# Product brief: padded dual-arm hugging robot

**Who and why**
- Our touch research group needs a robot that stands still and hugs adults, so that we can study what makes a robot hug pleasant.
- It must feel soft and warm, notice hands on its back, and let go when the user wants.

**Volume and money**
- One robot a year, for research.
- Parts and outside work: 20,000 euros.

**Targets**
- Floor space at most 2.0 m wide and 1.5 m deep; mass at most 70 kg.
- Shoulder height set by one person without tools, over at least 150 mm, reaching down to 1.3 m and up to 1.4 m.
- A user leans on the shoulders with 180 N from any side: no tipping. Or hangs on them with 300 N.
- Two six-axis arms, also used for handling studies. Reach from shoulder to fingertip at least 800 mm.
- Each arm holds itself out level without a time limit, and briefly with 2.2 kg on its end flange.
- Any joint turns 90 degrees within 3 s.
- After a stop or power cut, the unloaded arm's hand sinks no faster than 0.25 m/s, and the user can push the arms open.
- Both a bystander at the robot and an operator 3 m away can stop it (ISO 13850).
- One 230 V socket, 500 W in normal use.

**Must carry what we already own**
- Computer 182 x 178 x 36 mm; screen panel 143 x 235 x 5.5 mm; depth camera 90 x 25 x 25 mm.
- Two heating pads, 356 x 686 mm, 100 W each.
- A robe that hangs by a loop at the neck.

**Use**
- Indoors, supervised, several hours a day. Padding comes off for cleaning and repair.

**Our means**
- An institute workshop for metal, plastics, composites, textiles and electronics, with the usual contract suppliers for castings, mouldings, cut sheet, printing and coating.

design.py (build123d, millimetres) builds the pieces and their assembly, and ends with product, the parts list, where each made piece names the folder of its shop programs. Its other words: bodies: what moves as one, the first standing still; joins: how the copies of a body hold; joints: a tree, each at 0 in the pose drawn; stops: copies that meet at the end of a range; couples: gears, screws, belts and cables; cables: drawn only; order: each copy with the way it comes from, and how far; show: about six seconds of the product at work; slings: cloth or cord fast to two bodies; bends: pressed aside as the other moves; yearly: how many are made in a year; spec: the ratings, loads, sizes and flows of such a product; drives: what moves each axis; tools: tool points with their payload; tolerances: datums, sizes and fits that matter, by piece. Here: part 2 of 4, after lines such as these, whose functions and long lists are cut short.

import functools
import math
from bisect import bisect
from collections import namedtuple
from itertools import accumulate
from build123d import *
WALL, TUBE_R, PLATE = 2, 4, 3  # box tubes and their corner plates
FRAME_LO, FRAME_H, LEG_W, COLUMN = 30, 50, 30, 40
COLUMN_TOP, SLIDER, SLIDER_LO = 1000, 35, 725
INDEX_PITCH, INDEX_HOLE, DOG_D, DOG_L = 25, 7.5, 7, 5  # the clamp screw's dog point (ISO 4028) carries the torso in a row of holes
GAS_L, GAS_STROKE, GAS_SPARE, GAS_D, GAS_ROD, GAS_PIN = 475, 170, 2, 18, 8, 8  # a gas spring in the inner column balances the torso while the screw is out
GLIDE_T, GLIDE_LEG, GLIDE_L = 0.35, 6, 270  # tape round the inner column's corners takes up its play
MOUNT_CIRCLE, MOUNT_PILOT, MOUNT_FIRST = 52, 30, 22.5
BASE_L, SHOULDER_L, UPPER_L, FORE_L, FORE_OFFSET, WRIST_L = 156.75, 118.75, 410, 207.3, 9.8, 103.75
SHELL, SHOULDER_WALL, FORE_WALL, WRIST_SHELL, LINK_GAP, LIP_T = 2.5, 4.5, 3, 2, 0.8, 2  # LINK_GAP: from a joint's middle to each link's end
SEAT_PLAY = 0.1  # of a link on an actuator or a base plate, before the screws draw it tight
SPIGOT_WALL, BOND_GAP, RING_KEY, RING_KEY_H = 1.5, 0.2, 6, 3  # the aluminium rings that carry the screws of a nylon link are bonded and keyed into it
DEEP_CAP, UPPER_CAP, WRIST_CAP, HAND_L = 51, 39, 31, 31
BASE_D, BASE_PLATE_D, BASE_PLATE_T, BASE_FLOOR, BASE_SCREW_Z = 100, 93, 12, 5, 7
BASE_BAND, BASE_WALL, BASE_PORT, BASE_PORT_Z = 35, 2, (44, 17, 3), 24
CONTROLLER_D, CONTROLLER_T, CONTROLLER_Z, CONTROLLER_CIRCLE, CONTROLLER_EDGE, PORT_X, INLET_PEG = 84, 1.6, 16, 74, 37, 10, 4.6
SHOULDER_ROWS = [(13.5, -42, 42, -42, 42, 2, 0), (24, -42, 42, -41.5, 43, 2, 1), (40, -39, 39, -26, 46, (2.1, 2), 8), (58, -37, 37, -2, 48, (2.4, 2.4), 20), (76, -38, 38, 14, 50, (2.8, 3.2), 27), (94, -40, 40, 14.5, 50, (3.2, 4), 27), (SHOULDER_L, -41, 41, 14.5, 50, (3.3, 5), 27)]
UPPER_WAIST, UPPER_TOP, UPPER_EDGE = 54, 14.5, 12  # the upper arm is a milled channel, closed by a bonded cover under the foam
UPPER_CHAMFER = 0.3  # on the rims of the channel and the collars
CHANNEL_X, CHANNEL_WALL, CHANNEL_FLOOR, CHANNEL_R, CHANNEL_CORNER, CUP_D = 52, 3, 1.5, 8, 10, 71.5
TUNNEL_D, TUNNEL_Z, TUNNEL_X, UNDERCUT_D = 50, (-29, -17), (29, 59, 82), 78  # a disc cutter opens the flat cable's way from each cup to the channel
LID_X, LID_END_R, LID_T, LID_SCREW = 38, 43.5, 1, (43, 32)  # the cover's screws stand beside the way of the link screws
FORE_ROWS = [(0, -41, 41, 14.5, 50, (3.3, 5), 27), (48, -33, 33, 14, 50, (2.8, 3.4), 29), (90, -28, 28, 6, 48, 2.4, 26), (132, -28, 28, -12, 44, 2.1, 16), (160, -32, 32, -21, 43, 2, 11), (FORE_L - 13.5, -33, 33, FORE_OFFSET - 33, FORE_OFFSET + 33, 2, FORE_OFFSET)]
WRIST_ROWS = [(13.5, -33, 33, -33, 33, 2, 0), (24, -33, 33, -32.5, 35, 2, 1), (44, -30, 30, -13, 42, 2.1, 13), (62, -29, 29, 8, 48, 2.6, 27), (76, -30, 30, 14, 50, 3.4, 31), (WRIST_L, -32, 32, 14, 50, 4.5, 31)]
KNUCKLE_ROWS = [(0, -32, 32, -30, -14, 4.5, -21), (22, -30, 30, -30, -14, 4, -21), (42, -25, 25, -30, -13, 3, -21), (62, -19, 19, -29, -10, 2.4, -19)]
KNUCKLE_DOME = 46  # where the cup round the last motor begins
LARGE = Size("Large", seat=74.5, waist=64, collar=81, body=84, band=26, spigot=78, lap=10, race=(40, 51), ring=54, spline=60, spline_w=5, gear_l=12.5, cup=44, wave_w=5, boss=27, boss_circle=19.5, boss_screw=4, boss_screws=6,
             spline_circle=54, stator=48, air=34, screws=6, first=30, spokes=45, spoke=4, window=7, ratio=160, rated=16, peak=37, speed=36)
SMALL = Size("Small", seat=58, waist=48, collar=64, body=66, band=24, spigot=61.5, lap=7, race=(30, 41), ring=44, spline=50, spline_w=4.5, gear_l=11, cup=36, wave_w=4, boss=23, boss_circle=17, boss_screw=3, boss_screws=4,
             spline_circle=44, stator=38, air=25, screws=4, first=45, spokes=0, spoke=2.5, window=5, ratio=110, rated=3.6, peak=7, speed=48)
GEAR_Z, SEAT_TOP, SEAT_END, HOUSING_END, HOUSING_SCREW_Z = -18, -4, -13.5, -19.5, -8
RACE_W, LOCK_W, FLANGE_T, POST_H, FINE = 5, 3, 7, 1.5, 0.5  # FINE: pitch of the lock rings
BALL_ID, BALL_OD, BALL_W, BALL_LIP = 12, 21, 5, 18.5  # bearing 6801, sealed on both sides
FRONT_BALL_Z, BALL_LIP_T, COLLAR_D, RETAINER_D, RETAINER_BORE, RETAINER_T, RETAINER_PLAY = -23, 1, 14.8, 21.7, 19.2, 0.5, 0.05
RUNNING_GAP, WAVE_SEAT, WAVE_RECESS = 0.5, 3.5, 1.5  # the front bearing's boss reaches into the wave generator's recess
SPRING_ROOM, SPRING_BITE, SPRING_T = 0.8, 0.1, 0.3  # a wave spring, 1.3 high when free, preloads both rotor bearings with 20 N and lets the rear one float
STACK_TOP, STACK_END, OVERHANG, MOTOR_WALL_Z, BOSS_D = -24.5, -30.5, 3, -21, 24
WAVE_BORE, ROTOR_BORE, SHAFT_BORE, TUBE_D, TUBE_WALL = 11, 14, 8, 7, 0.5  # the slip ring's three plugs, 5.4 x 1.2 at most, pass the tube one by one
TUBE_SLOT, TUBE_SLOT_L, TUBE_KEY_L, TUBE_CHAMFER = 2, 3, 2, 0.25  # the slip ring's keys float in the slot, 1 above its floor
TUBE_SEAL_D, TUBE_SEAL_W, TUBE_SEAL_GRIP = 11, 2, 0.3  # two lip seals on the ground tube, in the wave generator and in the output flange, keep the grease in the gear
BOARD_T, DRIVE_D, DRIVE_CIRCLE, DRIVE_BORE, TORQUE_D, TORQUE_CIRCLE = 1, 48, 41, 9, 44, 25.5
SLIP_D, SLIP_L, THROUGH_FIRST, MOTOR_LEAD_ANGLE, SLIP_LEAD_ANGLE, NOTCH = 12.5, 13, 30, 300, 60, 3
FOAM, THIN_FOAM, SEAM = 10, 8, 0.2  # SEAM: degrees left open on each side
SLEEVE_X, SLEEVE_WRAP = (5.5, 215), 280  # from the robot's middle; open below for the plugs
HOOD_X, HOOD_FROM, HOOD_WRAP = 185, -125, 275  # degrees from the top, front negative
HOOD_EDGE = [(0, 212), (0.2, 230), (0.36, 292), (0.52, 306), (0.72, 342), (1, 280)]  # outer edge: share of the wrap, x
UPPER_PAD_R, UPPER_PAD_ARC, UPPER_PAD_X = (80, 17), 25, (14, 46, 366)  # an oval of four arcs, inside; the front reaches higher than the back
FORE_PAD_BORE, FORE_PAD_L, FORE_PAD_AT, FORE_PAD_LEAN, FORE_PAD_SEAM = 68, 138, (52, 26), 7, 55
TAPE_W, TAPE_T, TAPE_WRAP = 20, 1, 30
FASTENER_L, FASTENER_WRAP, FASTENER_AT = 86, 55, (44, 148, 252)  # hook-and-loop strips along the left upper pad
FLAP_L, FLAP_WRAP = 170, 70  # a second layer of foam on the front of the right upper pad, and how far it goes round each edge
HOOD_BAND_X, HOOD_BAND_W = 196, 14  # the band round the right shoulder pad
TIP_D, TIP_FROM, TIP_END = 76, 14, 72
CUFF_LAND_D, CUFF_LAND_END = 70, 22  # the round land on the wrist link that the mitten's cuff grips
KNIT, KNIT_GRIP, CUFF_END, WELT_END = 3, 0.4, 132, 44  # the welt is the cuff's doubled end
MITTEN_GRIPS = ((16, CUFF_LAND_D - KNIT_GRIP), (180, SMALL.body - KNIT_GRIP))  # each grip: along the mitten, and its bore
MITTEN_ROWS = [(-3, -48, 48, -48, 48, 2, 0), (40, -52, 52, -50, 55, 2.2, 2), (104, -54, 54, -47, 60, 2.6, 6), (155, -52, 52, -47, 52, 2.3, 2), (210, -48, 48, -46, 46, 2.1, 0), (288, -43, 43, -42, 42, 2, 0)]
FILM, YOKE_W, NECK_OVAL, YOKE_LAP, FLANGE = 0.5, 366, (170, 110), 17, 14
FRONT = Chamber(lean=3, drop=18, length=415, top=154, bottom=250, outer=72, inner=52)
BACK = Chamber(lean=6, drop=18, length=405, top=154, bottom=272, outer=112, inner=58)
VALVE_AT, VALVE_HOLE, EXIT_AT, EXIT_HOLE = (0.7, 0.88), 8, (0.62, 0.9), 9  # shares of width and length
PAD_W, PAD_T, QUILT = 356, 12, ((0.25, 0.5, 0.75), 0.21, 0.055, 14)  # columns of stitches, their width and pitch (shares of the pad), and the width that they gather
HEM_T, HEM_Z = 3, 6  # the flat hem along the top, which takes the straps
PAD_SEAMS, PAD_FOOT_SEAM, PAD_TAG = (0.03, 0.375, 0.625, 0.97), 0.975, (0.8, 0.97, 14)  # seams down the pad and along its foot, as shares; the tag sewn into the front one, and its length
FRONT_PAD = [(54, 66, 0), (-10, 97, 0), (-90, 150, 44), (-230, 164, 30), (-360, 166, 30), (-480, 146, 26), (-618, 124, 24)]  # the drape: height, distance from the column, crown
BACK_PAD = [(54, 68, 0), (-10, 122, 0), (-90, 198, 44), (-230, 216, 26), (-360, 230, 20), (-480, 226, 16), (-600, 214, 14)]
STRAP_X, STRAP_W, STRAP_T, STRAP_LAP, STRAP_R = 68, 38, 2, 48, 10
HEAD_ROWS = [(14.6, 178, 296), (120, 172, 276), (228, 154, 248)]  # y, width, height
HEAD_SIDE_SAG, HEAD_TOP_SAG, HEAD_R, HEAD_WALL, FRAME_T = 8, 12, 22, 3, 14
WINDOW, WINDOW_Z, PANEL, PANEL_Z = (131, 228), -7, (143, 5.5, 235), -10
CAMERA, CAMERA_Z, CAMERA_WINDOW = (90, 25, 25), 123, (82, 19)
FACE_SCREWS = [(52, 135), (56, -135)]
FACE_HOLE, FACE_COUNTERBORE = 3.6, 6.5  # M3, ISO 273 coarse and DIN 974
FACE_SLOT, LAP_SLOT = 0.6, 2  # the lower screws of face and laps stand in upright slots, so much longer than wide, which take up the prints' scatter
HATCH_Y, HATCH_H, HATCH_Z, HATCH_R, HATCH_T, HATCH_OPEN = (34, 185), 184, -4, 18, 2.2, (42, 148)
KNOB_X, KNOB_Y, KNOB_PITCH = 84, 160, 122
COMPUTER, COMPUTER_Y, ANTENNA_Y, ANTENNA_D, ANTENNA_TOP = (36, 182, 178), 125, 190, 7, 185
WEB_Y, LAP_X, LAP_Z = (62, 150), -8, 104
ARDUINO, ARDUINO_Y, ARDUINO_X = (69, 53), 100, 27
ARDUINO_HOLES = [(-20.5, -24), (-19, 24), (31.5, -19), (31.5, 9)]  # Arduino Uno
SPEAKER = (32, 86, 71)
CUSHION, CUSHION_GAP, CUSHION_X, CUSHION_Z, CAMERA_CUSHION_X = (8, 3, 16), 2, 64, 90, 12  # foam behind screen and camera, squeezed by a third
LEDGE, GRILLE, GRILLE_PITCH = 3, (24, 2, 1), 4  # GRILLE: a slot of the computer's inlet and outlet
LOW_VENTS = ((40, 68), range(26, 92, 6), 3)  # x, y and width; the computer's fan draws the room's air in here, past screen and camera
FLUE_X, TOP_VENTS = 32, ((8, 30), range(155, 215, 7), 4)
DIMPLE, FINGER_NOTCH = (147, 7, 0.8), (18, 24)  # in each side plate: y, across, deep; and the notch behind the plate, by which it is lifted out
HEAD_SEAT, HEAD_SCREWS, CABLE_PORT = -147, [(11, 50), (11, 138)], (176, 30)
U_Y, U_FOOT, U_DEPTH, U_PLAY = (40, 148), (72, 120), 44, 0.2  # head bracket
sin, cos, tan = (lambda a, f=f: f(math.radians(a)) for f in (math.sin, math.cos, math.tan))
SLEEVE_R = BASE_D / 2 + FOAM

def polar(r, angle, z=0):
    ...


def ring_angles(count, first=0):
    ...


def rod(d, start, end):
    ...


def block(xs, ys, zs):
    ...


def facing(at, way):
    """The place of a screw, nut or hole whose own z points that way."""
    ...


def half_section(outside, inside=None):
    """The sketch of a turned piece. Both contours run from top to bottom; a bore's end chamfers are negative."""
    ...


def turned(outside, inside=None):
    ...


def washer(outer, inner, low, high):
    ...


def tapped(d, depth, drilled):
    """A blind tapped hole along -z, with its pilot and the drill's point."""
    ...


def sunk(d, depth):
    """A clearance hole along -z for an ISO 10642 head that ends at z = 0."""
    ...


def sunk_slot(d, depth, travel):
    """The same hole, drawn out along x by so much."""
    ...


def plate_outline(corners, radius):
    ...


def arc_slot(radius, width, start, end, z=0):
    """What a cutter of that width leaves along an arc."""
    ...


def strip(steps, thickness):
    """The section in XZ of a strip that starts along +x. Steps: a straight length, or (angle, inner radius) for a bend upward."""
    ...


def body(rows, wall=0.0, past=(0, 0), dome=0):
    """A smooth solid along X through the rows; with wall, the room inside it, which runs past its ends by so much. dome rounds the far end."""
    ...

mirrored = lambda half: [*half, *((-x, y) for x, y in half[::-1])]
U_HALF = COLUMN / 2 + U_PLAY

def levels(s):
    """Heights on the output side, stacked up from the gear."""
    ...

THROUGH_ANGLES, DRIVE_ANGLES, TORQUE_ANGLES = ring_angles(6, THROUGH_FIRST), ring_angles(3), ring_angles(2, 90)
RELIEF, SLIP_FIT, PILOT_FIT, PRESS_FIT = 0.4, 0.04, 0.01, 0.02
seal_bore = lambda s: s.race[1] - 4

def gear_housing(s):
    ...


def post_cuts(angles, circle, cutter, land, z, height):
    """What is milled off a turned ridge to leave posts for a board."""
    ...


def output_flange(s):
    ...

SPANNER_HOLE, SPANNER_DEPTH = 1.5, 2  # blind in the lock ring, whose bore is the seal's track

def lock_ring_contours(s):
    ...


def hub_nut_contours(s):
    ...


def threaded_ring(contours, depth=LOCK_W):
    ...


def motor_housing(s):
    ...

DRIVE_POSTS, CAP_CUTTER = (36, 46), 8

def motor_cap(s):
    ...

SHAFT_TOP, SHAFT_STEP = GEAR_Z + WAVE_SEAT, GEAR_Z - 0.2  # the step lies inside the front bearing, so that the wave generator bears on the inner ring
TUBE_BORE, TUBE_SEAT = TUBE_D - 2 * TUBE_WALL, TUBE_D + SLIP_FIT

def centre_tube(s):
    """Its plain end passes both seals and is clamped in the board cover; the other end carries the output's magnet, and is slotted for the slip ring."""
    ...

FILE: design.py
CONTROLLER_ANGLES, BASE_POSTS = ring_angles(4, 45), (69, 79)


def make_controller_board():
    with BuildPart() as piece:
        with BuildSketch():
            Circle(CONTROLLER_D / 2)
            split(bisect_by=Plane.XZ.offset(-CONTROLLER_EDGE))
            with Locations(*(polar(CONTROLLER_CIRCLE / 2, a) for a in CONTROLLER_ANGLES)):
                Circle(1.6, mode=Mode.SUBTRACT)
            with Locations((-PORT_X, CONTROLLER_EDGE - INLET_PEG)):  # the peg of the Micro-Fit 3.0 inlet
                Circle(1.5, mode=Mode.SUBTRACT)
        extrude(amount=CONTROLLER_T)
    return piece.part


def base_plate_contours():
    return ([(BASE_POSTS[1], CONTROLLER_Z), (BASE_POSTS[1], BASE_PLATE_T), (BASE_PLATE_D, BASE_PLATE_T, 0.5), (BASE_PLATE_D, 0, 0.3), (MOUNT_PILOT - 0.3, 0), (MOUNT_PILOT - 0.3, -3, 0.5)],
            [(BASE_POSTS[0], CONTROLLER_Z), (BASE_POSTS[0], BASE_FLOOR), (20, BASE_FLOOR), (20, -3)])


BASE_TAP, BASE_LAND, MOUNT_ANGLES = (8, 9.5), 7, ring_angles(4, MOUNT_FIRST)  # the other arm's four screws fall between these


def make_base_plate():
    with BuildPart() as piece:
        revolve(half_section(*base_plate_contours()), Axis.Z)
        add(post_cuts(CONTROLLER_ANGLES, CONTROLLER_CIRCLE, CAP_CUTTER, BASE_LAND, BASE_PLATE_T, CONTROLLER_Z - BASE_PLATE_T), mode=Mode.SUBTRACT)
        add([Pos(polar(CONTROLLER_CIRCLE / 2, a, CONTROLLER_Z)) * tapped(3, *BASE_TAP) for a in CONTROLLER_ANGLES], mode=Mode.SUBTRACT)
        add([facing(polar(BASE_PLATE_D / 2, a, BASE_SCREW_Z), polar(1, a)) * tapped(4, *BASE_TAP) for a in ring_angles(6)], mode=Mode.SUBTRACT)
        with Locations(*(polar(MOUNT_CIRCLE / 2, a) for a in MOUNT_ANGLES)):
            Hole(3.3)
    return piece.part


def make_large_gear_housing():
    return gear_housing(LARGE)


def make_small_gear_housing():
    return gear_housing(SMALL)


def make_large_output_flange():
    return output_flange(LARGE)


def make_small_output_flange():
    return output_flange(SMALL)


def make_large_lock_ring():
    return threaded_ring(lock_ring_contours(LARGE), SPANNER_DEPTH)


def make_small_lock_ring():
    return threaded_ring(lock_ring_contours(SMALL), SPANNER_DEPTH)


def make_large_hub_nut():
    return threaded_ring(hub_nut_contours(LARGE))


def make_small_hub_nut():
    return threaded_ring(hub_nut_contours(SMALL))


def make_large_motor_housing():
    return motor_housing(LARGE)


def make_small_motor_housing():
    return motor_housing(SMALL)


def make_large_motor_cap():
    return motor_cap(LARGE)


def make_small_motor_cap():
    return motor_cap(SMALL)


def make_large_centre_tube():
    return centre_tube(LARGE)


def make_small_centre_tube():
    return centre_tube(SMALL)


# ======== Links. x runs along a link, z along its cross joint

ALONG, ACROSS = Rot(0, 90, 0), Rot(180, 0, 0)  # an actuator's place in its link: output toward +x, or toward -z
RING_END = -SEAT_END  # from a joint's middle to where the nylon begins
screw_level = lambda s, output: (levels(s).flange_lo + levels(s).flange_hi) / 2 if output else HOUSING_SCREW_Z
seat_depth = lambda s, output: levels(s).flange_hi if output else -SEAT_END
lip_bore = lambda s: max(s.seat - 5, s.spline + 5)
SCREW_SINK = 0.25  # a countersunk head ends so far under the crest of its collar


def radial_screws(s, z):
    """Places of the countersunk screws between a collar and an actuator."""
    return [facing(polar(s.collar / 2 - SCREW_SINK, a, z), polar(1, a)) for a in ring_angles(s.screws, s.first)]


def seat_ring_contours(s, output):
    end, seat, depth, bore = RING_END + s.lap, s.seat + SEAT_PLAY, seat_depth(s, output), s.spigot - 2 * SPIGOT_WALL
    return ([(s.spigot, end, 0.4), (s.spigot, RING_END), (s.collar, RING_END), (s.collar, LINK_GAP, 0.3)],
            [(bore, end), (bore, depth + LIP_T), (lip_bore(s), depth + LIP_T), (lip_bore(s), depth), (seat, depth), (seat, LINK_GAP, -0.5)])


def seat_ring(s, output):
    """A link's seat on an actuator's housing or output, with the lip that this stops on; z runs from the joint's middle into the link."""
    end = RING_END + s.lap
    with BuildPart() as piece:
        revolve(half_section(*seat_ring_contours(s, output)), Axis.Z)
        add(block((-RING_KEY / 2, RING_KEY / 2), (0, s.collar), (end - RING_KEY_H, end)), mode=Mode.SUBTRACT)
        add([screw * sunk(3, 4) for screw in radial_screws(s, abs(screw_level(s, output)))], mode=Mode.SUBTRACT)
    return piece.part


def make_large_housing_ring():
    return seat_ring(LARGE, False)


def make_large_output_ring():
    return seat_ring(LARGE, True)


def make_small_housing_ring():
    return seat_ring(SMALL, False)


def make_small_output_ring():
    return seat_ring(SMALL, True)


# The rings of each nylon link: size, place, and whether it holds the output
RINGS = {"Shoulder link": [(LARGE, ALONG, True), (LARGE, Pos(SHOULDER_L, 0, 0), False)],
         "Forearm": [(LARGE, Location(), False), (SMALL, Pos(FORE_L, 0, FORE_OFFSET) * ALONG * ACROSS, False)],
         "Wrist link": [(SMALL, ALONG, True), (SMALL, Pos(WRIST_L, 0, 0), False)],
         "Knuckle link": [(SMALL, ACROSS, True), (SMALL, Pos(WRIST_L, 0, 0) * ALONG * ACROSS, False)],
         "End cap": [(SMALL, Location(), True)]}


def barrel(s, cap, edge, wall=0.0, side=0.0):
    """The round end of a link about +z, or the room inside it, whose side may have a wall of its own."""
    r, top, edge, low = s.body / 2 - (side or wall), cap - wall, edge - wall, RING_END - bool(wall)
    face = Face(Wire.make_polygon([(0, 0, low), (r, 0, low), (r, 0, top), (0, 0, top)]))
    return Solid.revolve(face.fillet_2d(edge, [v for v in face.vertices() if v.X > 1 and v.Z > low + 1]), 360, Axis.Z)


def link(bodies, rooms, rings):
    """A hollow link with a keyed socket for each ring."""
    with BuildPart() as piece:
        for shape in bodies:
            add(shape)
        for shape in rooms:
            add(shape, mode=Mode.SUBTRACT)
        for s, place, _ in rings:
            bore, end, key = s.spigot + BOND_GAP, RING_END + s.lap + BOND_GAP, (RING_KEY - BOND_GAP) / 2
            add(place * washer(s.body - 2, bore - 1, RING_END, end + 1))
            add(place * turned([(bore, end), (bore, RING_END - 1)]), mode=Mode.SUBTRACT)
            add(place * block((-key, key), (s.spigot / 2 - SPIGOT_WALL, bore / 2 + 0.5), (end - RING_KEY_H, end + 0.5)))
    return piece.part


def base_screws():
    return [facing(polar(BASE_D / 2 - SCREW_SINK, a, BASE_SCREW_Z), polar(1, a)) for a in ring_angles(6)]


def base_shell_contours():
    top, floor, seat, foot, neck = BASE_L - LINK_GAP, BASE_L + SEAT_END, LARGE.seat + SEAT_PLAY, BASE_PLATE_D + SEAT_PLAY, BASE_L + SEAT_END - LIP_T - 1
    room = BASE_PLATE_D - 2
    return ([(LARGE.collar, top, 0.3), (LARGE.collar, neck), (room + 2 * BASE_WALL, BASE_BAND + 3), (BASE_D, BASE_BAND), (BASE_D, 0.3, 0.5)],
            [(seat, top, -0.5), (seat, floor), (lip_bore(LARGE), floor), (lip_bore(LARGE), neck), (LARGE.collar - 2 * BASE_WALL, neck), (room, BASE_BAND + 3), (room, BASE_PLATE_T), (foot, BASE_PLATE_T), (foot, 0.3, -0.5)])


def make_base_shell():
    """Stands on z = 0, and leads the lift motor's heat to the frame; the controller's sockets look toward +y."""
    with BuildPart() as piece:
        revolve(half_section(*base_shell_contours()), Axis.Z)
        add([screw * sunk(3, 4) for screw in radial_screws(LARGE, BASE_L + HOUSING_SCREW_Z)] + [screw * sunk(4, 4) for screw in base_screws()], mode=Mode.SUBTRACT)
        with BuildSketch(Plane.XZ), Locations((0, BASE_PORT_Z)):
            RectangleRounded(*BASE_PORT)
        extrude(amount=-BASE_D, mode=Mode.SUBTRACT)
    return piece.part


def make_shoulder_link():
    end = Pos(SHOULDER_L, 0, 0)
    return link([body(SHOULDER_ROWS), end * barrel(LARGE, DEEP_CAP, 18)], [body(SHOULDER_ROWS, SHOULDER_WALL, (1, -1)), end * barrel(LARGE, DEEP_CAP, 18, SHELL, SHOULDER_WALL)], RINGS["Shoulder link"])


UPPER_ENDS = [Location(), Pos(UPPER_L, 0, 0) * Rot(0, 0, 180)]
LID_SCREWS = [(x, y) for x in (LID_SCREW[0], UPPER_L - LID_SCREW[0]) for y in (LID_SCREW[1], -LID_SCREW[1])]
LID_TAP = (7, 8.5)


def upper_outline(inset=0.0):
    """Two round ends, and between them two arcs that touch both."""
    r, waist, half = LARGE.body / 2 - inset, UPPER_WAIST / 2 - inset, UPPER_L / 2
    x, y, _ = polar(r, 90 - 2 * math.degrees(math.atan((r - waist) / half)))
    spots = [(x, y), (-r, 0), (x, -y), (half, -waist), (UPPER_L - x, -y), (UPPER_L + r, 0), (UPPER_L - x, y), (half, waist), (x, y)]
    return Face(Wire([Edge.make_three_point_arc(*spots[k:k + 3]) for k in range(0, 8, 2)]))


def upper_middle(inset, start, corner):
    """What lies of that outline between the ends."""
    with BuildSketch() as sketch:
        add(upper_outline(inset))
        with Locations((UPPER_L / 2, 0)):
            Rectangle(UPPER_L - 2 * start, LARGE.body, mode=Mode.INTERSECT)
        fillet(sketch.vertices(), corner)
    return sketch.face()


def ball_pocket(face):
    """A pocket down to the upper arm's floor, as a ball cutter leaves it."""
    pocket = Solid.extrude(Pos(0, 0, CHANNEL_FLOOR - UPPER_CAP) * face, (0, 0, UPPER_CAP))
    return pocket.fillet(CHANNEL_R, pocket.faces().sort_by(Axis.Z)[0].edges())


def make_upper_arm():
    seat, depth = LARGE.seat + SEAT_PLAY, seat_depth(LARGE, True)
    with BuildPart() as piece:
        extrude(Pos(0, 0, -UPPER_CAP) * upper_outline(), UPPER_CAP - UPPER_TOP, dir=(0, 0, 1))
        fillet(piece.faces().sort_by(Axis.Z)[0].edges(), UPPER_EDGE)
        add(ball_pocket(upper_middle(CHANNEL_WALL, CHANNEL_X, CHANNEL_CORNER)), mode=Mode.SUBTRACT)
        chamfer(piece.faces().sort_by(Axis.Z)[-1].edges(), UPPER_CHAMFER)
        add([end * turned([(LARGE.collar, -LINK_GAP, UPPER_CHAMFER), (LARGE.collar, -UPPER_TOP)]) for end in UPPER_ENDS])
        for end in UPPER_ENDS:
            add(end * turned([(seat + 1, -LINK_GAP), (seat, -LINK_GAP - 0.5), (seat, -depth)]), mode=Mode.SUBTRACT)
            add(end * ball_pocket(Face(Wire.make_circle(CUP_D / 2))), mode=Mode.SUBTRACT)
            with BuildSketch(Plane(end * Pos(0, 0, TUNNEL_Z[0]))):
                Circle(UNDERCUT_D / 2)
                for start, stop in ((0, TUNNEL_X[0]), TUNNEL_X[1:]):
                    SlotCenterPoint(((start + stop) / 2, 0), (stop, 0), TUNNEL_D)
            extrude(amount=TUNNEL_Z[1] - TUNNEL_Z[0], mode=Mode.SUBTRACT)
            add([end * screw * sunk(3, 4) for screw in radial_screws(LARGE, -screw_level(LARGE, True))], mode=Mode.SUBTRACT)
        add([Pos(x, y, -UPPER_TOP) * tapped(3, *LID_TAP) for x, y in LID_SCREWS], mode=Mode.SUBTRACT)
    return piece.part


def make_upper_arm_cover():
    with BuildPart() as piece:
        with BuildSketch():
            add(upper_middle(0.2, LID_X, 3))
            with Locations(*UPPER_ENDS):
                Circle(LID_END_R, mode=Mode.SUBTRACT)
            with Locations(*LID_SCREWS):
                Circle(1.7, mode=Mode.SUBTRACT)
        extrude(amount=LID_T)
    return piece.part


def make_forearm():
    return link([body(FORE_ROWS), barrel(LARGE, DEEP_CAP, 18)], [body(FORE_ROWS, FORE_WALL, (-1, 1)), barrel(LARGE, DEEP_CAP, 18, SHELL, FORE_WALL + 1)], RINGS["Forearm"])


def make_wrist_link():
    end, land = Pos(WRIST_L, 0, 0), ALONG * turned([(CUFF_LAND_D, CUFF_LAND_END), (CUFF_LAND_D, RING_END)])
    return link([body(WRIST_ROWS), land, end * barrel(SMALL, DEEP_CAP, 10)], [body(WRIST_ROWS, WRIST_SHELL, (1, -1)), end * barrel(SMALL, DEEP_CAP, 10, WRIST_SHELL)], RINGS["Wrist link"])


def make_knuckle_link():
    end = Pos(WRIST_L, 0, 0) * ALONG
    cups = lambda wall: [ACROSS * barrel(SMALL, WRIST_CAP, 8, wall), end * ACROSS * barrel(SMALL, WRIST_L - KNUCKLE_DOME, 15, wall)]
    return link([body(KNUCKLE_ROWS), *cups(0)], [body(KNUCKLE_ROWS, WRIST_SHELL, (-1, -1)), *cups(WRIST_SHELL)], RINGS["Knuckle link"])


def make_end_cap():
    return link([barrel(SMALL, HAND_L, 10)], [barrel(SMALL, HAND_L, 10, WRIST_SHELL)], RINGS["End cap"])


BAND_GRIP = 0.5


def joint_band(s):
    """A split band that springs over the screws. It grips the housing's link, clears the other, and its rib lies between them."""
    half, rib = s.band / 2, LINK_GAP - 0.3
    with BuildPart() as piece:
        revolve(half_section([(s.collar + 3.2, half, 0.6), (s.collar + 3.2, -half, 0.6)],
                             [(s.collar + 0.6, half), (s.collar + 0.6, rib), (s.collar - 2, rib), (s.collar - 2, -rib), (s.collar - BAND_GRIP, -rib), (s.collar - BAND_GRIP, -half)]), Axis.Z)
        add(block((-s.collar, 0), (-0.3, 0.3), (-half, half)), mode=Mode.SUBTRACT)
    return piece.part


def make_large_joint_band():
    return joint_band(LARGE)


def make_small_joint_band():
    return joint_band(SMALL)


# ======== Padding: foam sheet, wrapped. Each lies as it is rolled: from x = 0 upward, its length along y

SLEEVE_STEPS = [(SLEEVE_WRAP, BASE_D / 2)]
HOOD_STEPS = [(HOOD_WRAP, SLEEVE_R)]
HOOD_FLAT = math.radians(HOOD_WRAP) * (SLEEVE_R + FOAM / 2)
UPPER_PAD_STEPS = [(angle, UPPER_PAD_R[k % 2]) for k, angle in enumerate((UPPER_PAD_ARC - SEAM, 180 - 2 * UPPER_PAD_ARC, 2 * UPPER_PAD_ARC, 180 - 2 * UPPER_PAD_ARC, UPPER_PAD_ARC - SEAM))]
UPPER_PAD_MID = THIN_FOAM + UPPER_PAD_R[0] - (UPPER_PAD_R[0] - UPPER_PAD_R[1]) * cos(UPPER_PAD_ARC)  # half its depth
PAD_BAND_STEPS = [(angle, radius + THIN_FOAM) for angle, radius in UPPER_PAD_STEPS]
FLAP_STEPS = [(angle, UPPER_PAD_R[k] + THIN_FOAM) for angle, k in ((FLAP_WRAP, 1), (2 * UPPER_PAD_ARC, 0), (FLAP_WRAP, 1))]
HOOD_BAND_STEPS = [(HOOD_WRAP, SLEEVE_R + FOAM)]
FORE_PAD_STEPS = [(359, FORE_PAD_BORE / 2)]
FASTENER_STEPS = [(FASTENER_WRAP, UPPER_PAD_R[1] + THIN_FOAM)]
TAPE_STEPS = [(TAPE_WRAP, FORE_PAD_BORE / 2 + THIN_FOAM)]


def wrapped(steps, thickness, length):
    with BuildPart() as piece:
        extrude(strip(steps, thickness), length, dir=(0, 1, 0))
    return piece.part


def make_base_sleeve():
    return wrapped(SLEEVE_STEPS, FOAM, SLEEVE_X[1] - SLEEVE_X[0])


def hood_edge(way):
    """The shoulder pad's outer edge in the flat; way is 1 for the pad that reaches toward +y."""
    with BuildLine() as edge:
        FilletPolyline(*((share * HOOD_FLAT, way * (x - HOOD_X)) for share, x in HOOD_EDGE), radius=45)
    return edge.wire()


def shoulder_pad():
    edge, far = hood_edge(1), max(x for _, x in HOOD_EDGE) - HOOD_X + 10
    spots = [edge.position_at(0) - edge.tangent_at(0) * 9, *(edge.position_at(k / 40) for k in range(41)), edge.position_at(1) + edge.tangent_at(1) * 9]
    point = lambda p, r, y: (r * sin(HOOD_WRAP * p.X / HOOD_FLAT), y, SLEEVE_R + FOAM - r * cos(HOOD_WRAP * p.X / HOOD_FLAT))
    near, out = SLEEVE_R - 3, SLEEVE_R + FOAM + 3
    with BuildPart() as piece:
        extrude(strip(HOOD_STEPS, FOAM), far - 5, dir=(0, 1, 0))
        add(Solid.make_loft([Wire.make_polygon([point(p, near, p.Y), point(p, out, p.Y), point(p, out, far), point(p, near, far)]) for p in spots]), mode=Mode.SUBTRACT)
    return piece.part


def make_left_shoulder_pad():
    return shoulder_pad()


def make_right_shoulder_pad():
    with BuildPart() as piece:
        add(shoulder_pad().mirror(Plane.XZ))
    return piece.part


def make_upper_arm_pad():
    top, back, end = UPPER_PAD_X
    with BuildPart() as piece:
        extrude(strip(UPPER_PAD_STEPS, THIN_FOAM), end - top, dir=(0, 1, 0))
        add(Rot(0, SEAM, 0) * block((-LARGE.body, LARGE.body), (0, back - top), (-1, UPPER_PAD_MID)), mode=Mode.SUBTRACT)
    return piece.part


def make_pad_band():
    return wrapped(PAD_BAND_STEPS, TAPE_T, TAPE_W)


def make_upper_arm_flap():
    return wrapped(FLAP_STEPS, THIN_FOAM, FLAP_L)


def make_shoulder_band():
    return wrapped(HOOD_BAND_STEPS, TAPE_T, HOOD_BAND_W)


def make_forearm_pad():
    return wrapped(FORE_PAD_STEPS, THIN_FOAM, FORE_PAD_L)


def make_pad_tape():
    return wrapped(TAPE_STEPS, TAPE_T, TAPE_W)


def make_pad_fastener():
    return wrapped(FASTENER_STEPS, TAPE_T, FASTENER_L)


TIP_R = 30


def make_hand_pad():
    with BuildPart() as piece:
        revolve(half_section([(TIP_D, TIP_END), (TIP_D, TIP_FROM)], [(0, TIP_END), (0, HAND_L), (SMALL.body, HAND_L), (SMALL.body, TIP_FROM)]), Axis.Z)
        fillet(piece.edges().sort_by(Axis.Z)[-1], TIP_R)
    return piece.part


def mitten(keep):
    """The cuff or the hand of a knitted mitten. The cuff's hem is turned in to grip the wrist, and a tuck in the hand grips the knuckle."""
    with BuildPart() as piece:
        add(body(MITTEN_ROWS, dome=48))
        add(split(body(MITTEN_ROWS, -KNIT), Plane.YZ.offset(WELT_END), Keep.BOTTOM, Mode.PRIVATE))
        add(body(MITTEN_ROWS, KNIT, (1, -KNIT), dome=48) - [ALONG * washer(2 * SMALL.body, bore, x, x + KNIT) for x, bore in MITTEN_GRIPS], mode=Mode.SUBTRACT)
        split(bisect_by=Plane.YZ.offset(CUFF_END), keep=keep)
    return piece.part


# ======== Vest: x across, y up, z out of the seam's plane
# Each chamber is two flat sheets of limp, vinyl-coated cloth, heat-sealed round the flange; they are drawn as the air stretches them

ACROSS_NET = (-1, -0.76, -0.4, 0, 0.4, 0.76, 1)
DOWN_NET, FLARE = (0, 0.12, 0.3, 0.52, 0.74, 0.92, 1), (0, 0.06, 0.24, 0.48, 0.72, 0.9, 1)
OUTER_BULGE, INNER_BULGE = (0, 0.8, 1.08, 1.12, 1.1, 1.15, 0), (0, 0.3, 1.05, 1.1, 1.1, 1.15, 0)
EAR = 18  # the lower corners hang below the middle
bernstein = lambda t: [math.comb(6, k) * t ** k * (1 - t) ** (6 - k) for k in range(7)]


def pillow_net(c, outer, skin=0):
    """Control points of a chamber's half; with skin, of the film's outside."""
    depth, bulge = (c.outer, OUTER_BULGE) if outer else (c.inner, INNER_BULGE)
    return [[Vector(u * (c.top + (c.bottom - c.top) * f), -c.drop - v * (c.length - EAR * (1 - abs(u) ** 3)), depth * b * (abs(u) < 1)) + Vector(u / 5, (1 - 2 * v) / 3, 1) * skin for u in ACROSS_NET]
            for v, f, b in zip(DOWN_NET, FLARE, bulge)]


def on_pillow(c, outer, u, v):
    """A point on a film's air side and its normal; u and v are shares of width and length."""
    net = pillow_net(c, outer)
    at = lambda u, v: sum((p * (a * b) for row, b in zip(net, bernstein(v)) for p, a in zip(row, bernstein(u))), Vector())
    return at(u, v), (at(u, v + 1e-4) - at(u, v)).cross(at(u + 1e-4, v) - at(u, v)).normalized()


def pillow(c, outer, skin=0):
    dome = Face.make_bezier_surface([[tuple(p) for p in row] for row in pillow_net(c, outer, skin)])
    return Solid(Shell([dome, Face(dome.outer_wire())])).fix()


def film_outline(c):
    low = -c.drop - c.length - FLANGE
    corners = mirrored([(c.bottom * 0.45, low + EAR * 0.7), (c.bottom + FLANGE + 4, low), (YOKE_W / 2, -c.drop - 12), (YOKE_W / 2, 0)])
    return plate_outline(corners, 10)


def film_holes(c, outer):
    """Holes for the valve and for the sensors' wires: diameter, point, normal."""
    return [(VALVE_HOLE, *on_pillow(c, True, *VALVE_AT))] if outer else [(EXIT_HOLE, *on_pillow(c, False, *EXIT_AT))] * (c is BACK)


def film(c, outer):
    with BuildPart() as piece:
        extrude(film_outline(c), FILM)
        add(pillow(c, outer, FILM))
        add(pillow(c, outer), mode=Mode.SUBTRACT)
        for d, at, normal in film_holes(c, outer):
            add(rod(d, at - normal * 3, at + normal * 3), mode=Mode.SUBTRACT)
    return piece.part


def make_front_outer_film():
    return film(FRONT, True)


def make_front_inner_film():
    return film(FRONT, False)


def make_back_outer_film():
    return film(BACK, True)


def make_back_inner_film():
    return film(BACK, False)


YOKE_STEPS = [YOKE_LAP, (180 - FRONT.lean - BACK.lean, SLEEVE_R), YOKE_LAP]  # the yoke is laser-cut, so its cloth is coated with polyurethane, not vinyl
NECK_AT = YOKE_LAP + math.radians(90 - FRONT.lean) * (SLEEVE_R + FILM / 2)  # in the flat


def make_vest_yoke():
    """Lies over both shoulders, from the front chamber's seam to the back one's."""
    straight, r = (NECK_OVAL[0] - NECK_OVAL[1]) / 2, NECK_OVAL[1] / 2
    rim = [(math.copysign(straight, cos(a)) + r * cos(a), r * sin(a)) for a in range(3, 180, 6)]
    rim[15:15] = [(straight * k / 3, r) for k in range(2, -3, -1)]
    turn = lambda s: math.degrees((NECK_AT + s - YOKE_LAP) / (SLEEVE_R + FILM / 2))
    point = lambda s, y, radius: (YOKE_LAP + radius * sin(turn(s)), YOKE_W / 2 + y, SLEEVE_R + FILM - radius * cos(turn(s)))
    near, out = SLEEVE_R - 3, SLEEVE_R + 3
    with BuildPart() as piece:
        extrude(strip(YOKE_STEPS, FILM), YOKE_W, dir=(0, 1, 0))
        add(Solid.make_loft([Wire.make_polygon([point(s, -y, near), point(s, -y, out), point(s, y, out), point(s, y, near)]) for s, y in rim]), mode=Mode.SUBTRACT)
    return piece.part


def drape(rows):
    """The inner face of a pad as it hangs, its outside toward -y."""
    half = lambda crown: (PAD_W - QUILT[3]) / 2 / (1 + 2 / 3 * (2 * crown / PAD_W) ** 2)
    return Face.make_bezier_surface([[(u * half(crown), -y + crown * (1 if abs(u) == 1 else -1 / 7), z) for u in (-1, -0.5, 0, 0.5, 1)] for z, y, crown in rows])


def pad_hem(rows):
    with BuildPart() as piece:
        add(Solid.extrude(Pos(0, HEM_T - PAD_T, 0) * drape(rows), (0, -HEM_T, 0)))
        split(bisect_by=Plane.XY.offset(HEM_Z))
    return piece.part


def heating_pad(rows):
    """The quilted part of a pad, below its hem. Hem and quilt are one bought pad"""
    (columns, wide, pitch, _), skin = QUILT, drape(rows)
    over = lambda down, u: skin.position_at(down, u) - Vector(0, PAD_T + 2, 0)
    groove = lambda line, radius: Solid.sweep(Face(Wire.make_circle(radius, Plane(line @ 0, z_dir=line % 0))), line)
    stitch = lambda start, end, down: groove(Edge.make_three_point_arc(*(over(down, u) for u in (start, (start + end) / 2, end))), 4)
    with BuildPart() as piece:
        add(Solid.extrude(skin, (0, -PAD_T, 0)))
        add([stitch(middle - wide / 2, middle + wide / 2, 0.24 + pitch * (j + k % 2 / 2)) for k, middle in enumerate(columns) for j in range(13)], mode=Mode.SUBTRACT)
        add([groove(Edge.make_spline([over(0.13 + 0.083 * j, u) for j in range(11)]), 3) for u in PAD_SEAMS], mode=Mode.SUBTRACT)
        add(groove(Edge.make_spline([over(PAD_FOOT_SEAM, PAD_SEAMS[0] + (PAD_SEAMS[-1] - PAD_SEAMS[0]) * j / 6) for j in range(7)]), 3), mode=Mode.SUBTRACT)
        if rows is FRONT_PAD:
            ends = [skin.position_at(1, u) - Vector(0, PAD_T / 2, 0) for u in PAD_TAG[:2]]
            extrude(Face(Wire.make_polygon([*(p + Vector(0, 0, 2) for p in ends), *(p - Vector(0, 0, PAD_TAG[2]) for p in ends[::-1])])), 1)
        split(bisect_by=Plane.XY.offset(HEM_Z), keep=Keep.BOTTOM)
    return piece.part

def strap_run():
    """The strap's underside: where it starts on the front pad, its slope there, and its steps over the yoke to the back pad."""
    top, ends = SLEEVE_R + FILM, []
    for (z0, y0, _), (z1, y1, _) in (FRONT_PAD[:2], BACK_PAD[:2]):
        slope = round(math.degrees(math.atan2(z0 - z1, y1 - y0)))
        ends.append((y0 + PAD_T - (top - z0) / tan(slope), slope, STRAP_R * tan(slope / 2)))
    (front, rise, a), (back, fall, b) = ends
    start = (0, -front - (a + STRAP_LAP) * cos(rise), top - (a + STRAP_LAP) * sin(rise))
    return start, rise, [STRAP_LAP, (rise, STRAP_R), front + back - a - b, (fall, STRAP_R), STRAP_LAP]


def make_shoulder_strap():
    return wrapped(strap_run()[2], STRAP_T, STRAP_W)


# ======== Head

def head_outline(y, wide, high, inset=0.0):
    x, z = wide / 2 - inset, high / 2 - inset
    cx, cz = x - HEAD_SIDE_SAG, z - HEAD_TOP_SAG
    spots = [(cx, -cz), (x, 0), (cx, cz), (0, z), (-cx, cz), (-x, 0), (-cx, -cz), (0, -z), (cx, -cz)]
    face = Face(Wire([Edge.make_three_point_arc(*((a, y, b) for a, b in spots[k:k + 3])) for k in range(0, 8, 2)]))
    return face.fillet_2d(HEAD_R - inset, face.vertices()).outer_wire()


@functools.cache
def hull(inset=0.0):
    """The head's outer body, or a body so far inside it."""
    (y0, *front), middle, (y1, *rear) = HEAD_ROWS
    shape = Solid.make_loft([head_outline(y0 + inset, *front, inset), head_outline(*middle, inset), head_outline(y1 - inset, *rear, inset)])
    return shape.fillet(8 - inset, shape.faces().sort_by(Axis.Y)[-1].edges())


def hatch_prism(grow=0.0, ys=HATCH_Y):
    with BuildSketch(Plane.YZ.offset(50)) as sketch, Locations((sum(ys) / 2, HATCH_Z)):
        RectangleRounded(ys[1] - ys[0] + 2 * grow, HATCH_H + 2 * grow, HATCH_R + grow)
    return Solid.extrude(sketch.sketch.face(), (60, 0, 0))


def notch_prism(grow=0.0):
    with BuildSketch(Plane.YZ.offset(50)) as sketch, Locations((HATCH_Y[1], HATCH_Z)):
        RectangleRounded(2 * (FINGER_NOTCH[0] + grow), FINGER_NOTCH[1] + 2 * grow, 5 + grow)
    return Solid.extrude(sketch.sketch.face(), (60, 0, 0))


KNOBS = [(KNOB_Y, HATCH_Z + s * KNOB_PITCH / 2) for s in (1, -1)]
KNOB_SEAT = KNOB_X - 7  # the top of the inserts under the side plates
CRADLE_X, CRADLE_Z = COMPUTER[0] / 2 + 0.3, COMPUTER[2] / 2 + 0.3
CRADLE_Y = (COMPUTER_Y - COMPUTER[1] / 2 - 0.3, COMPUTER_Y + COMPUTER[1] / 2 + 0.3)
CRADLE_WINDOWS = [(WEB_Y[0] + 2 * HEAD_WALL, WEB_Y[1] - HEAD_WALL), (WEB_Y[1] + 2 * HEAD_WALL, CRADLE_Y[1] - 2 * LEDGE)]  # the computer's inlet looks down; its sockets look up through the front window, its outlet through the rear one, into the flue
REAR_Y, CAMERA_Y, CAMERA_PLUG = HEAD_ROWS[-1][0], 2, 28


def camera_prism(grow, start, end):
    with BuildSketch(Plane.XZ.offset(-start)) as sketch, Locations((0, CAMERA_Z)):
        SlotOverall(CAMERA[0] + 2 * grow, CAMERA[2] + 2 * grow)
    return Solid.extrude(sketch.sketch.face(), (0, end - start, 0))


@functools.cache
def head_half():
    """The +x half, with its cradle for the computer and the seats of frame, side plate and bracket."""
    front, w = HEAD_ROWS[0][0], HEAD_WALL
    room = hull(w) - (hatch_prism(5) + notch_prism(3) - hull(w + 2))
    with BuildPart() as piece:
        add(hull())
        add(room, mode=Mode.SUBTRACT)
        add(hatch_prism(0.5) + notch_prism() - hull(HATCH_T), mode=Mode.SUBTRACT)
        add(hatch_prism(-8, (HATCH_OPEN[0] - 8, HATCH_OPEN[1] + 8)), mode=Mode.SUBTRACT)
        ribs = [block((0, CRADLE_X + w), (y, y + w), sorted((s * CRADLE_Z, s * 160))) for y in WEB_Y for s in (1, -1)]
        flue = block((0, FLUE_X + w), (WEB_Y[1], REAR_Y), (CRADLE_Z, 160)) - block((-1, FLUE_X), (WEB_Y[1] + w, REAR_Y), (CRADLE_Z + w, 160))
        add([rib & hull(w / 2) for rib in (*ribs, flue)])
        add([block((0, CRADLE_X + w), (CRADLE_Y[0] - w, REAR_Y - w / 2), sorted((s * (CRADLE_Z - 12), s * (CRADLE_Z + w)))) for s in (1, -1)])
        add(block((CRADLE_X, CRADLE_X + w), (WEB_Y[0], WEB_Y[1] + w), (-CRADLE_Z, CRADLE_Z)))
        add(block((-1, CRADLE_X), CRADLE_Y, (-CRADLE_Z, CRADLE_Z)), mode=Mode.SUBTRACT)
        add([block((-1, CRADLE_X - LEDGE), ys, (-CRADLE_Z - w - 1, CRADLE_Z + w + 1)) for ys in CRADLE_WINDOWS], mode=Mode.SUBTRACT)
        add(block((0, U_HALF + PLATE), (U_Y[0] - 2, U_Y[1] + 1), (HEAD_SEAT, HEAD_SEAT + 14)))
        add(camera_prism(2.3, front + 1, CAMERA_Y + CAMERA[1] + CUSHION_GAP + w))
        add(camera_prism(0.3, 0, CAMERA_Y + CAMERA[1] + CUSHION_GAP), mode=Mode.SUBTRACT)
        add(rod(14, (CAMERA_PLUG, front, CAMERA_Z), (CAMERA_PLUG, front + 20, CAMERA_Z)), mode=Mode.SUBTRACT)
        add(block((-1, 56), (0, front + w + 1), (-112, 92)), mode=Mode.SUBTRACT)
        add([block((CUSHION_X - 4, CUSHION_X + 4), (HEAD_WALL + PANEL[1] + CUSHION_GAP, front + 1), (PANEL_Z + z - 10, PANEL_Z + z + 10)) for z in (-CUSHION_Z, CUSHION_Z)])
        for x, z in FACE_SCREWS:
            add(rod(8, (x, FRAME_T, z), (x, FRAME_T + 9, z)))
            add(rod(4, (x, FRAME_T, z), (x, FRAME_T + 8, z)), mode=Mode.SUBTRACT)
        for y, z in KNOBS:
            add(rod(11, (KNOB_SEAT - 9, y, z), (KNOB_SEAT + 1, y, z)))
            add([rod(5, (KNOB_SEAT - 9, y, z), (KNOB_X, y, z)), rod(7, (KNOB_SEAT, y, z), (KNOB_X, y, z))], mode=Mode.SUBTRACT)
        add([rod(6, (x, y, HEAD_SEAT), (x, y, HEAD_SEAT + 11)) for x, y in HEAD_SCREWS], mode=Mode.SUBTRACT)
        add([rod(ANTENNA_D + 4, (0, ANTENNA_Y, 0), (0, ANTENNA_Y, ANTENNA_TOP)), rod(CABLE_PORT[1], (0, CABLE_PORT[0], -160), (0, CABLE_PORT[0], -CRADLE_Z - 10))], mode=Mode.SUBTRACT)
        add([block(xs, (y, y + wide), sorted((s * 115, s * 160))) for s, (xs, ys, wide) in ((1, TOP_VENTS), (-1, LOW_VENTS)) for y in ys], mode=Mode.SUBTRACT)  # vents for air and sound
        split(bisect_by=Plane.YZ)
    return piece.part


LAP_FACE = REAR_Y - HEAD_WALL


def make_left_head_half():
    with BuildPart() as piece:
        add(head_half())
        for z in (LAP_Z, -LAP_Z):  # laps for the two rear screws
            add([block((2 * LAP_X, 10), (LAP_FACE - 8, LAP_FACE - 0.05), (z - 6, z + 6)), block((0.5, 10), (LAP_FACE - 8, LAP_FACE + 1), (z - 6, z + 6))])
            add(rod(4, (LAP_X, LAP_FACE - 8, z), (LAP_X, LAP_FACE, z)), mode=Mode.SUBTRACT)
        for y, z in ARDUINO_HOLES:
            add(rod(7, (CRADLE_X + 1, ARDUINO_Y + y, z), (ARDUINO_X, ARDUINO_Y + y, z)))
            add(rod(2.2, (CRADLE_X, ARDUINO_Y + y, z), (ARDUINO_X, ARDUINO_Y + y, z)), mode=Mode.SUBTRACT)
    return piece.part


SPEAKER_AT = (-CRADLE_X - HEAD_WALL - SPEAKER[0] / 2, 100, -30)


def make_right_head_half():
    x, y, z = SPEAKER_AT
    with BuildPart() as piece:
        add(head_half().mirror(Plane.YZ))
        add(block((x - SPEAKER[0] / 2, -CRADLE_X - 1), (y - 30, y + 30), (z - SPEAKER[2] / 2 - HEAD_WALL, z - SPEAKER[2] / 2)))  # the speaker's shelf
        add(facing((LAP_X, REAR_Y, LAP_Z), (0, 1, 0)) * sunk(3, HEAD_WALL + 0.5), mode=Mode.SUBTRACT)
        add(Plane((LAP_X, REAR_Y, -LAP_Z), (0, 0, 1), (0, 1, 0)).location * sunk_slot(3, HEAD_WALL + 0.5, LAP_SLOT), mode=Mode.SUBTRACT)
    return piece.part


def side_plate():
    with BuildPart() as piece:
        add(hull() & hatch_prism())
        add([rod(17, (KNOB_X - 6, y, z), (KNOB_X, y, z)) for y, z in KNOBS])
        add(hull(HATCH_T - 0.04), mode=Mode.SUBTRACT)
        add(rod(DIMPLE[1], (50, DIMPLE[0], HATCH_Z), (110, DIMPLE[0], HATCH_Z)) - hull(DIMPLE[2]), mode=Mode.SUBTRACT)
        add([rod(4.5, (KNOB_X - 9, y, z), (KNOB_X, y, z)) for y, z in KNOBS], mode=Mode.SUBTRACT)
    return piece.part


def make_left_side_plate():
    return side_plate()


def make_right_side_plate():
    with BuildPart() as piece:
        add(side_plate().mirror(Plane.YZ))
    return piece.part


FACE_SCREW_SEAT = 4


def make_face_frame():
    with BuildPart() as piece:
        extrude(Face(head_outline(0, *HEAD_ROWS[0][1:])), FRAME_T, dir=(0, 1, 0))
        fillet(piece.faces().sort_by(Axis.Y)[0].edges(), 4)
        with BuildSketch(Plane.XZ):
            with Locations((0, WINDOW_Z)):
                RectangleRounded(*WINDOW, 1.5)
            with Locations((0, CAMERA_Z)):
                SlotOverall(*CAMERA_WINDOW)
        extrude(amount=-FRAME_T, mode=Mode.SUBTRACT)
        with BuildSketch(Plane.XZ.offset(-HEAD_WALL)), Locations((0, PANEL_Z)):
            Rectangle(PANEL[0] + 0.6, PANEL[2] + 0.6)
        extrude(amount=-FRAME_T, mode=Mode.SUBTRACT)
        add(camera_prism(0.3, CAMERA_Y, FRAME_T), mode=Mode.SUBTRACT)
        with Locations(*(facing((s * x, 0, z), (0, -1, 0)) for x, z in FACE_SCREWS for s in (1, -1))):
            CounterBoreHole(FACE_HOLE / 2, FACE_COUNTERBORE / 2, FACE_SCREW_SEAT)
        x, z = FACE_SCREWS[-1]
        with BuildSketch(Plane.XZ), Locations((x, z), (-x, z)):
            SlotCenterToCenter(FACE_SLOT, FACE_HOLE, rotation=90)
        extrude(amount=-FRAME_T, mode=Mode.SUBTRACT)
    return piece.part


# ======== Bought parts

def hexagon(flats, low, high):
    return Solid.extrude(Face(Wire.make_polygon([polar(flats / 2 / cos(30), a, low) for a in ring_angles(6)])), (0, 0, high - low))


def screw(head, d, length, key=0, sunk_by=0):
    """A head's contour from its top down, a plain shank, and a hexagon socket."""
    with BuildPart() as piece:
        revolve(half_section([*head, (d, -sunk_by), (d, -length, 0.1 * d)]), Axis.Z)
        add(hexagon(key, head[0][1] - 0.43 * d, head[0][1]), mode=Mode.SUBTRACT)
    return piece.part


KEYS = {2: 1.5, 3: 2.5, 4: 3, 5: 4, 6: 5}
FLATS = {6: 10, 8: 13, 10: 16}


def cap_screw(d, length):  # ISO 4762
    head = {2: 3.8, 3: 5.5, 4: 7, 5: 8.5, 6: 10}[d]
    return screw([(head, d, 0.1 * d), (head, 0)], d, length, KEYS[d])


def sunk_screw(d, length):  # ISO 10642
    return screw([(2.24 * d, 0)], d, length, d / 2 + 0.5, 0.62 * d)


def button_screw():  # ISO 7380 M3x6
    return screw([(3, 1.65), (5.7, 0.4), (5.7, 0)], 3, 6, 2)


def tapping_screw():
    return screw([(3.6, 2.4), (5.5, 1.4), (5.5, 0)], 2.9, 9.5, 1.6)


def hex_bolt(d, length):  # ISO 4017
    with BuildPart() as piece:
        revolve(half_section([(d, 0), (d, -length, 0.6)]), Axis.Z)
        add(hexagon(FLATS[d], 0, {6: 4, 8: 5.3}[d]))
    return piece.part


def nut(d, high, locked=0):  # ISO 4032, and ISO 7040 with its nylon ring
    with BuildPart() as piece:
        add(hexagon(FLATS[d], 0, high))
        if locked:
            revolve(half_section([(FLATS[d] - 2.4, locked), (FLATS[d] - 0.8, high)]), Axis.Z)
        Hole(d / 2)
    return piece.part


def ring(outer, inner, low, high):
    with BuildPart() as piece:
        add(washer(outer, inner, low, high))
    return piece.part


def insert(d, length):
    return ring(d + 1, d, -length, 0)


def make_thumb_screw():  # DIN 653 M4
    with BuildPart() as piece:
        revolve(half_section([(16, 3.5, 0.6), (16, 0), (4, 0), (4, -THUMB_L, 0.4)]), Axis.Z)
    return piece.part


THUMB_L, FOOT_STEM, KNOB_STUD, NUT_H, THIN_NUT_H, WASHER_T = 14, (14, 42), 20, 8.4, 5, 1.6
KNOB_FREE = 4 * 360  # four turns draw the dog point out of its hole


def make_levelling_foot():
    with BuildPart() as piece:
        revolve(half_section([(10, FOOT_STEM[1], 0.8), (10, 10), (24, 10), (40, 5), (40, 0)]), Axis.Z)
        add(hexagon(FLATS[10], 10, FOOT_STEM[0]))
    return piece.part


def make_clamp_knob():  # DIN 6336 star knob, the shoulder of its dog point at z = 0
    with BuildPart() as piece:
        revolve(half_section([(50, KNOB_STUD + 32, 3), (50, KNOB_STUD + 16, 2), (22, KNOB_STUD + 16), (22, KNOB_STUD), (10, KNOB_STUD), (10, 0, 0.5), (DOG_D, 0), (DOG_D, -DOG_L, 0.8)]), Axis.Z)
        with PolarLocations(28, 7):
            Hole(7)
    return piece.part


EYE_D, EYE_W, EYE_L, GAS_TUBE_L = 14, 10, 20, 255


def gas_eye(bore):
    """An eye about x, on the end of what stands along z."""
    with BuildPart() as piece:
        with BuildSketch(Plane.YZ):
            Circle(EYE_D / 2)
            Circle(bore / 2, mode=Mode.SUBTRACT)
        extrude(amount=EYE_W / 2, both=True)
    return piece.part


def make_gas_spring_cylinder():
    low = -EYE_L - GAS_TUBE_L
    with BuildPart() as piece:
        revolve(half_section([(GAS_ROD, -EYE_D / 2 + 2), (GAS_ROD, -EYE_L), (GAS_D, -EYE_L, 2), (GAS_D, low, 2)], [(0, -EYE_D / 2 + 2), (0, -EYE_L - 4), (GAS_ROD + 0.1, -EYE_L - 4), (GAS_ROD + 0.1, low)]), Axis.Z)
        add(gas_eye(GAS_PIN))
    return piece.part


def make_gas_spring_rod():
    with BuildPart() as piece:
        revolve(half_section([(GAS_ROD, GAS_L - GAS_STROKE - EYE_L - 10), (GAS_ROD, EYE_D / 2 - 2)]), Axis.Z)
        add(gas_eye(GAS_PIN + 0.1))
    return piece.part


def make_column_glide():
    start = SLIDER / 2 - TUBE_R - GLIDE_LEG
    with BuildPart() as piece:
        with BuildSketch():
            RectangleRounded(SLIDER + 2 * GLIDE_T, SLIDER + 2 * GLIDE_T, TUBE_R + GLIDE_T)
            RectangleRounded(SLIDER, SLIDER, TUBE_R, mode=Mode.SUBTRACT)
            with Locations((start, start)):
                Rectangle(SLIDER, SLIDER, align=(Align.MIN, Align.MIN), mode=Mode.INTERSECT)
        extrude(amount=GLIDE_L)
    return piece.part


def make_leg_plug():
    with BuildPart() as piece:
        for shrink, reach in ((0, 4), (WALL, -12)):
            with BuildSketch(Plane.YZ):
                RectangleRounded(LEG_W - 2 * shrink, FRAME_H - 2 * shrink, TUBE_R - shrink)
            extrude(amount=reach)
        add(block((-12, 0), (2 * WALL - LEG_W / 2, LEG_W / 2 - 2 * WALL), (2 * WALL - FRAME_H / 2, FRAME_H / 2 - 2 * WALL)), mode=Mode.SUBTRACT)
    return piece.part


def bearing_ring(bore, outer, wide, outside, split_at):
    """One ring of a bearing on z = 0, its seat's corners eased."""
    with BuildPart() as piece:
        if outside:
            revolve(half_section([(outer, wide, 0.3), (outer, 0, 0.3)], [(split_at + 0.2, wide), (split_at + 0.2, 0)]), Axis.Z)
        else:
            revolve(half_section([(split_at, wide), (split_at, 0)], [(bore, wide, -0.3), (bore, 0, -0.3)]), Axis.Z)
    return piece.part


def race(s, outside):
    return bearing_ring(*s.race, RACE_W, outside, sum(s.race) / 2 - 0.1)


def ball_ring(outside):
    return bearing_ring(BALL_ID, BALL_OD, BALL_W, outside, 14.9)


def circular_spline(s):
    with BuildPart() as piece:
        revolve(half_section([(s.spline - PILOT_FIT, levels(s).spline_top, 0.3), (s.spline - PILOT_FIT, GEAR_Z, 0.3)], [(s.cup + 0.2, levels(s).spline_top), (s.cup + 0.2, GEAR_Z)]), Axis.Z)
        with PolarLocations(s.spline_circle / 2, 6, THROUGH_FIRST):
            Hole(1.7)
    return piece.part


FLEX_BOSS = 2


def flexspline(s):
    top, low, wall = levels(s).nose, levels(s).nose - FLEX_BOSS, 0.5
    with BuildPart() as piece:
        revolve(half_section([(s.boss, top), (s.boss, low + wall), (s.cup, low + wall), (s.cup, GEAR_Z)], [(WAVE_BORE, top, -0.3), (WAVE_BORE, low), (s.cup - 2 * wall, low), (s.cup - 2 * wall, GEAR_Z)]), Axis.Z)
        with PolarLocations(s.boss_circle / 2, s.boss_screws):
            Hole(s.boss_screw / 2 + 0.2)
    return piece.part


def wave_generator(s):
    """Its hub stands over the shaft's end, and takes the inner tube seal."""
    top, hub, recess = GEAR_Z + s.wave_w, SHAFT_TOP + TUBE_SEAL_W, GEAR_Z + WAVE_RECESS
    with BuildPart() as piece:
        revolve(half_section([(COLLAR_D, hub), (COLLAR_D, top), (s.cup - 1.2, top, 0.3), (s.cup - 1.2, GEAR_Z), (s.cup - 10, GEAR_Z), (s.cup - 10, recess), (COLLAR_D, recess), (COLLAR_D, GEAR_Z)],
                             [(WAVE_BORE, hub, -0.3), (WAVE_BORE, GEAR_Z, -0.3)]), Axis.Z)
    return piece.part


def make_tube_seal():
    """Stands on z = 0; its lip points up, and is drawn as it is when free."""
    lip, heel = TUBE_D - TUBE_SEAL_GRIP, TUBE_D + 0.6
    with BuildPart() as piece:
        revolve(half_section([(TUBE_SEAL_D, TUBE_SEAL_W, 0.2), (TUBE_SEAL_D, 0, 0.2)],
                             [(TUBE_SEAL_D - 1.6, TUBE_SEAL_W), (TUBE_SEAL_D - 1.6, 0.8), (heel + 1, 0.8), (heel, TUBE_SEAL_W - 0.2), (lip, TUBE_SEAL_W - 0.2), (lip, TUBE_SEAL_W - 0.6), (heel, 0)]), Axis.Z)
    return piece.part


def stator(s):
    top, low, iron = STACK_TOP + OVERHANG, STACK_END - OVERHANG, s.stator - SLIP_FIT
    with BuildPart() as piece:
        revolve(half_section([(s.stator - 2, top, 0.8), (s.stator - 2, STACK_TOP), (iron, STACK_TOP, 0.3), (iron, STACK_END), (s.stator - 2, STACK_END), (s.stator - 2, low, 0.8)],
                             [(s.air + 1, top), (s.air + 1, STACK_TOP), (s.air, STACK_TOP), (s.air, STACK_END), (s.air + 1, STACK_END), (s.air + 1, low)]), Axis.Z)
    return piece.part


def rotor(s):
    return ring(s.air - 0.8, ROTOR_BORE, STACK_END, STACK_TOP - RUNNING_GAP)


def hub_seal(s):
    with BuildPart() as piece:
        Torus(seal_bore(s) / 2 - 0.5, 0.5)
    return piece.part


SLIP_SINK, SPINDLE_L, SPINDLE_D, EAR_W, EAR_T = 3, 4, TUBE_BORE - 0.1, 5, 1  # the capsule reaches so far under its flange


def make_slip_ring_case():
    """Its two ears lie under the torque board's screws."""
    with BuildPart() as piece:
        with BuildSketch():
            Circle(SLIP_D / 2 + 1)
            SlotCenterToCenter(TORQUE_CIRCLE, EAR_W, rotation=TORQUE_ANGLES[0])
            Circle(SLIP_D / 2 - 1, mode=Mode.SUBTRACT)
            with PolarLocations(TORQUE_CIRCLE / 2, 2, TORQUE_ANGLES[0]):
                Circle(1.1, mode=Mode.SUBTRACT)
        extrude(amount=EAR_T)
        revolve(half_section([(SLIP_D, SLIP_L - SLIP_SINK, 0.5), (SLIP_D, -SLIP_SINK)], [(0, SLIP_L - SLIP_SINK), (0, 8.2), (SPINDLE_D + 0.1, 8.2), (SPINDLE_D + 0.1, -SLIP_SINK)]), Axis.Z)
    return piece.part


def make_slip_ring_spindle():
    """It floats in the centre tube; its keys keep it from turning."""
    mouth = -BOARD_T - POST_H - 1
    with BuildPart() as piece:
        revolve(half_section([(SPINDLE_D, 8), (SPINDLE_D, -SLIP_SINK - SPINDLE_L, 0.3)]), Axis.Z)
        with Locations((0, 0, mouth - TUBE_KEY_L / 2)):
            Box(TUBE_D - 0.4, TUBE_SLOT - SLIP_FIT, TUBE_KEY_L)
    return piece.part


def make_rotor_spring():
    low, high, wide = -SPRING_ROOM - SPRING_BITE, SPRING_BITE, 1.3
    with BuildPart() as piece:
        add(washer(BALL_OD - 0.4, BALL_OD - 0.4 - 2 * wide, (low + high - SPRING_T) / 2, (low + high + SPRING_T) / 2))
        for k, a in enumerate(ring_angles(6)):
            extrude(arc_slot((BALL_OD - 0.4 - wide) / 2, wide - 0.2, a - 8, a + 8, (low + high) / 2), (high - low) / 2, dir=(0, 0, (-1) ** k))
    return piece.part


def case(size, radius=0):
    """A bought unit's housing, standing on z = 0."""
    with BuildPart() as piece:
        Box(*size, align=(Align.CENTER, Align.CENTER, Align.MIN))
        if radius:
            fillet(piece.edges().filter_by(Axis.Z), radius)
    return piece.part


def make_camera():
    with BuildPart() as piece:
        add(camera_prism(0, CAMERA_Y, CAMERA_Y + CAMERA[1]))
        add([rod(d, (x, CAMERA_Y, CAMERA_Z), (x, CAMERA_Y + 0.8, CAMERA_Z)) for x, d in ((-32, 9), (-11, 11), (18, 9), (32, 9))], mode=Mode.SUBTRACT)
    return piece.part
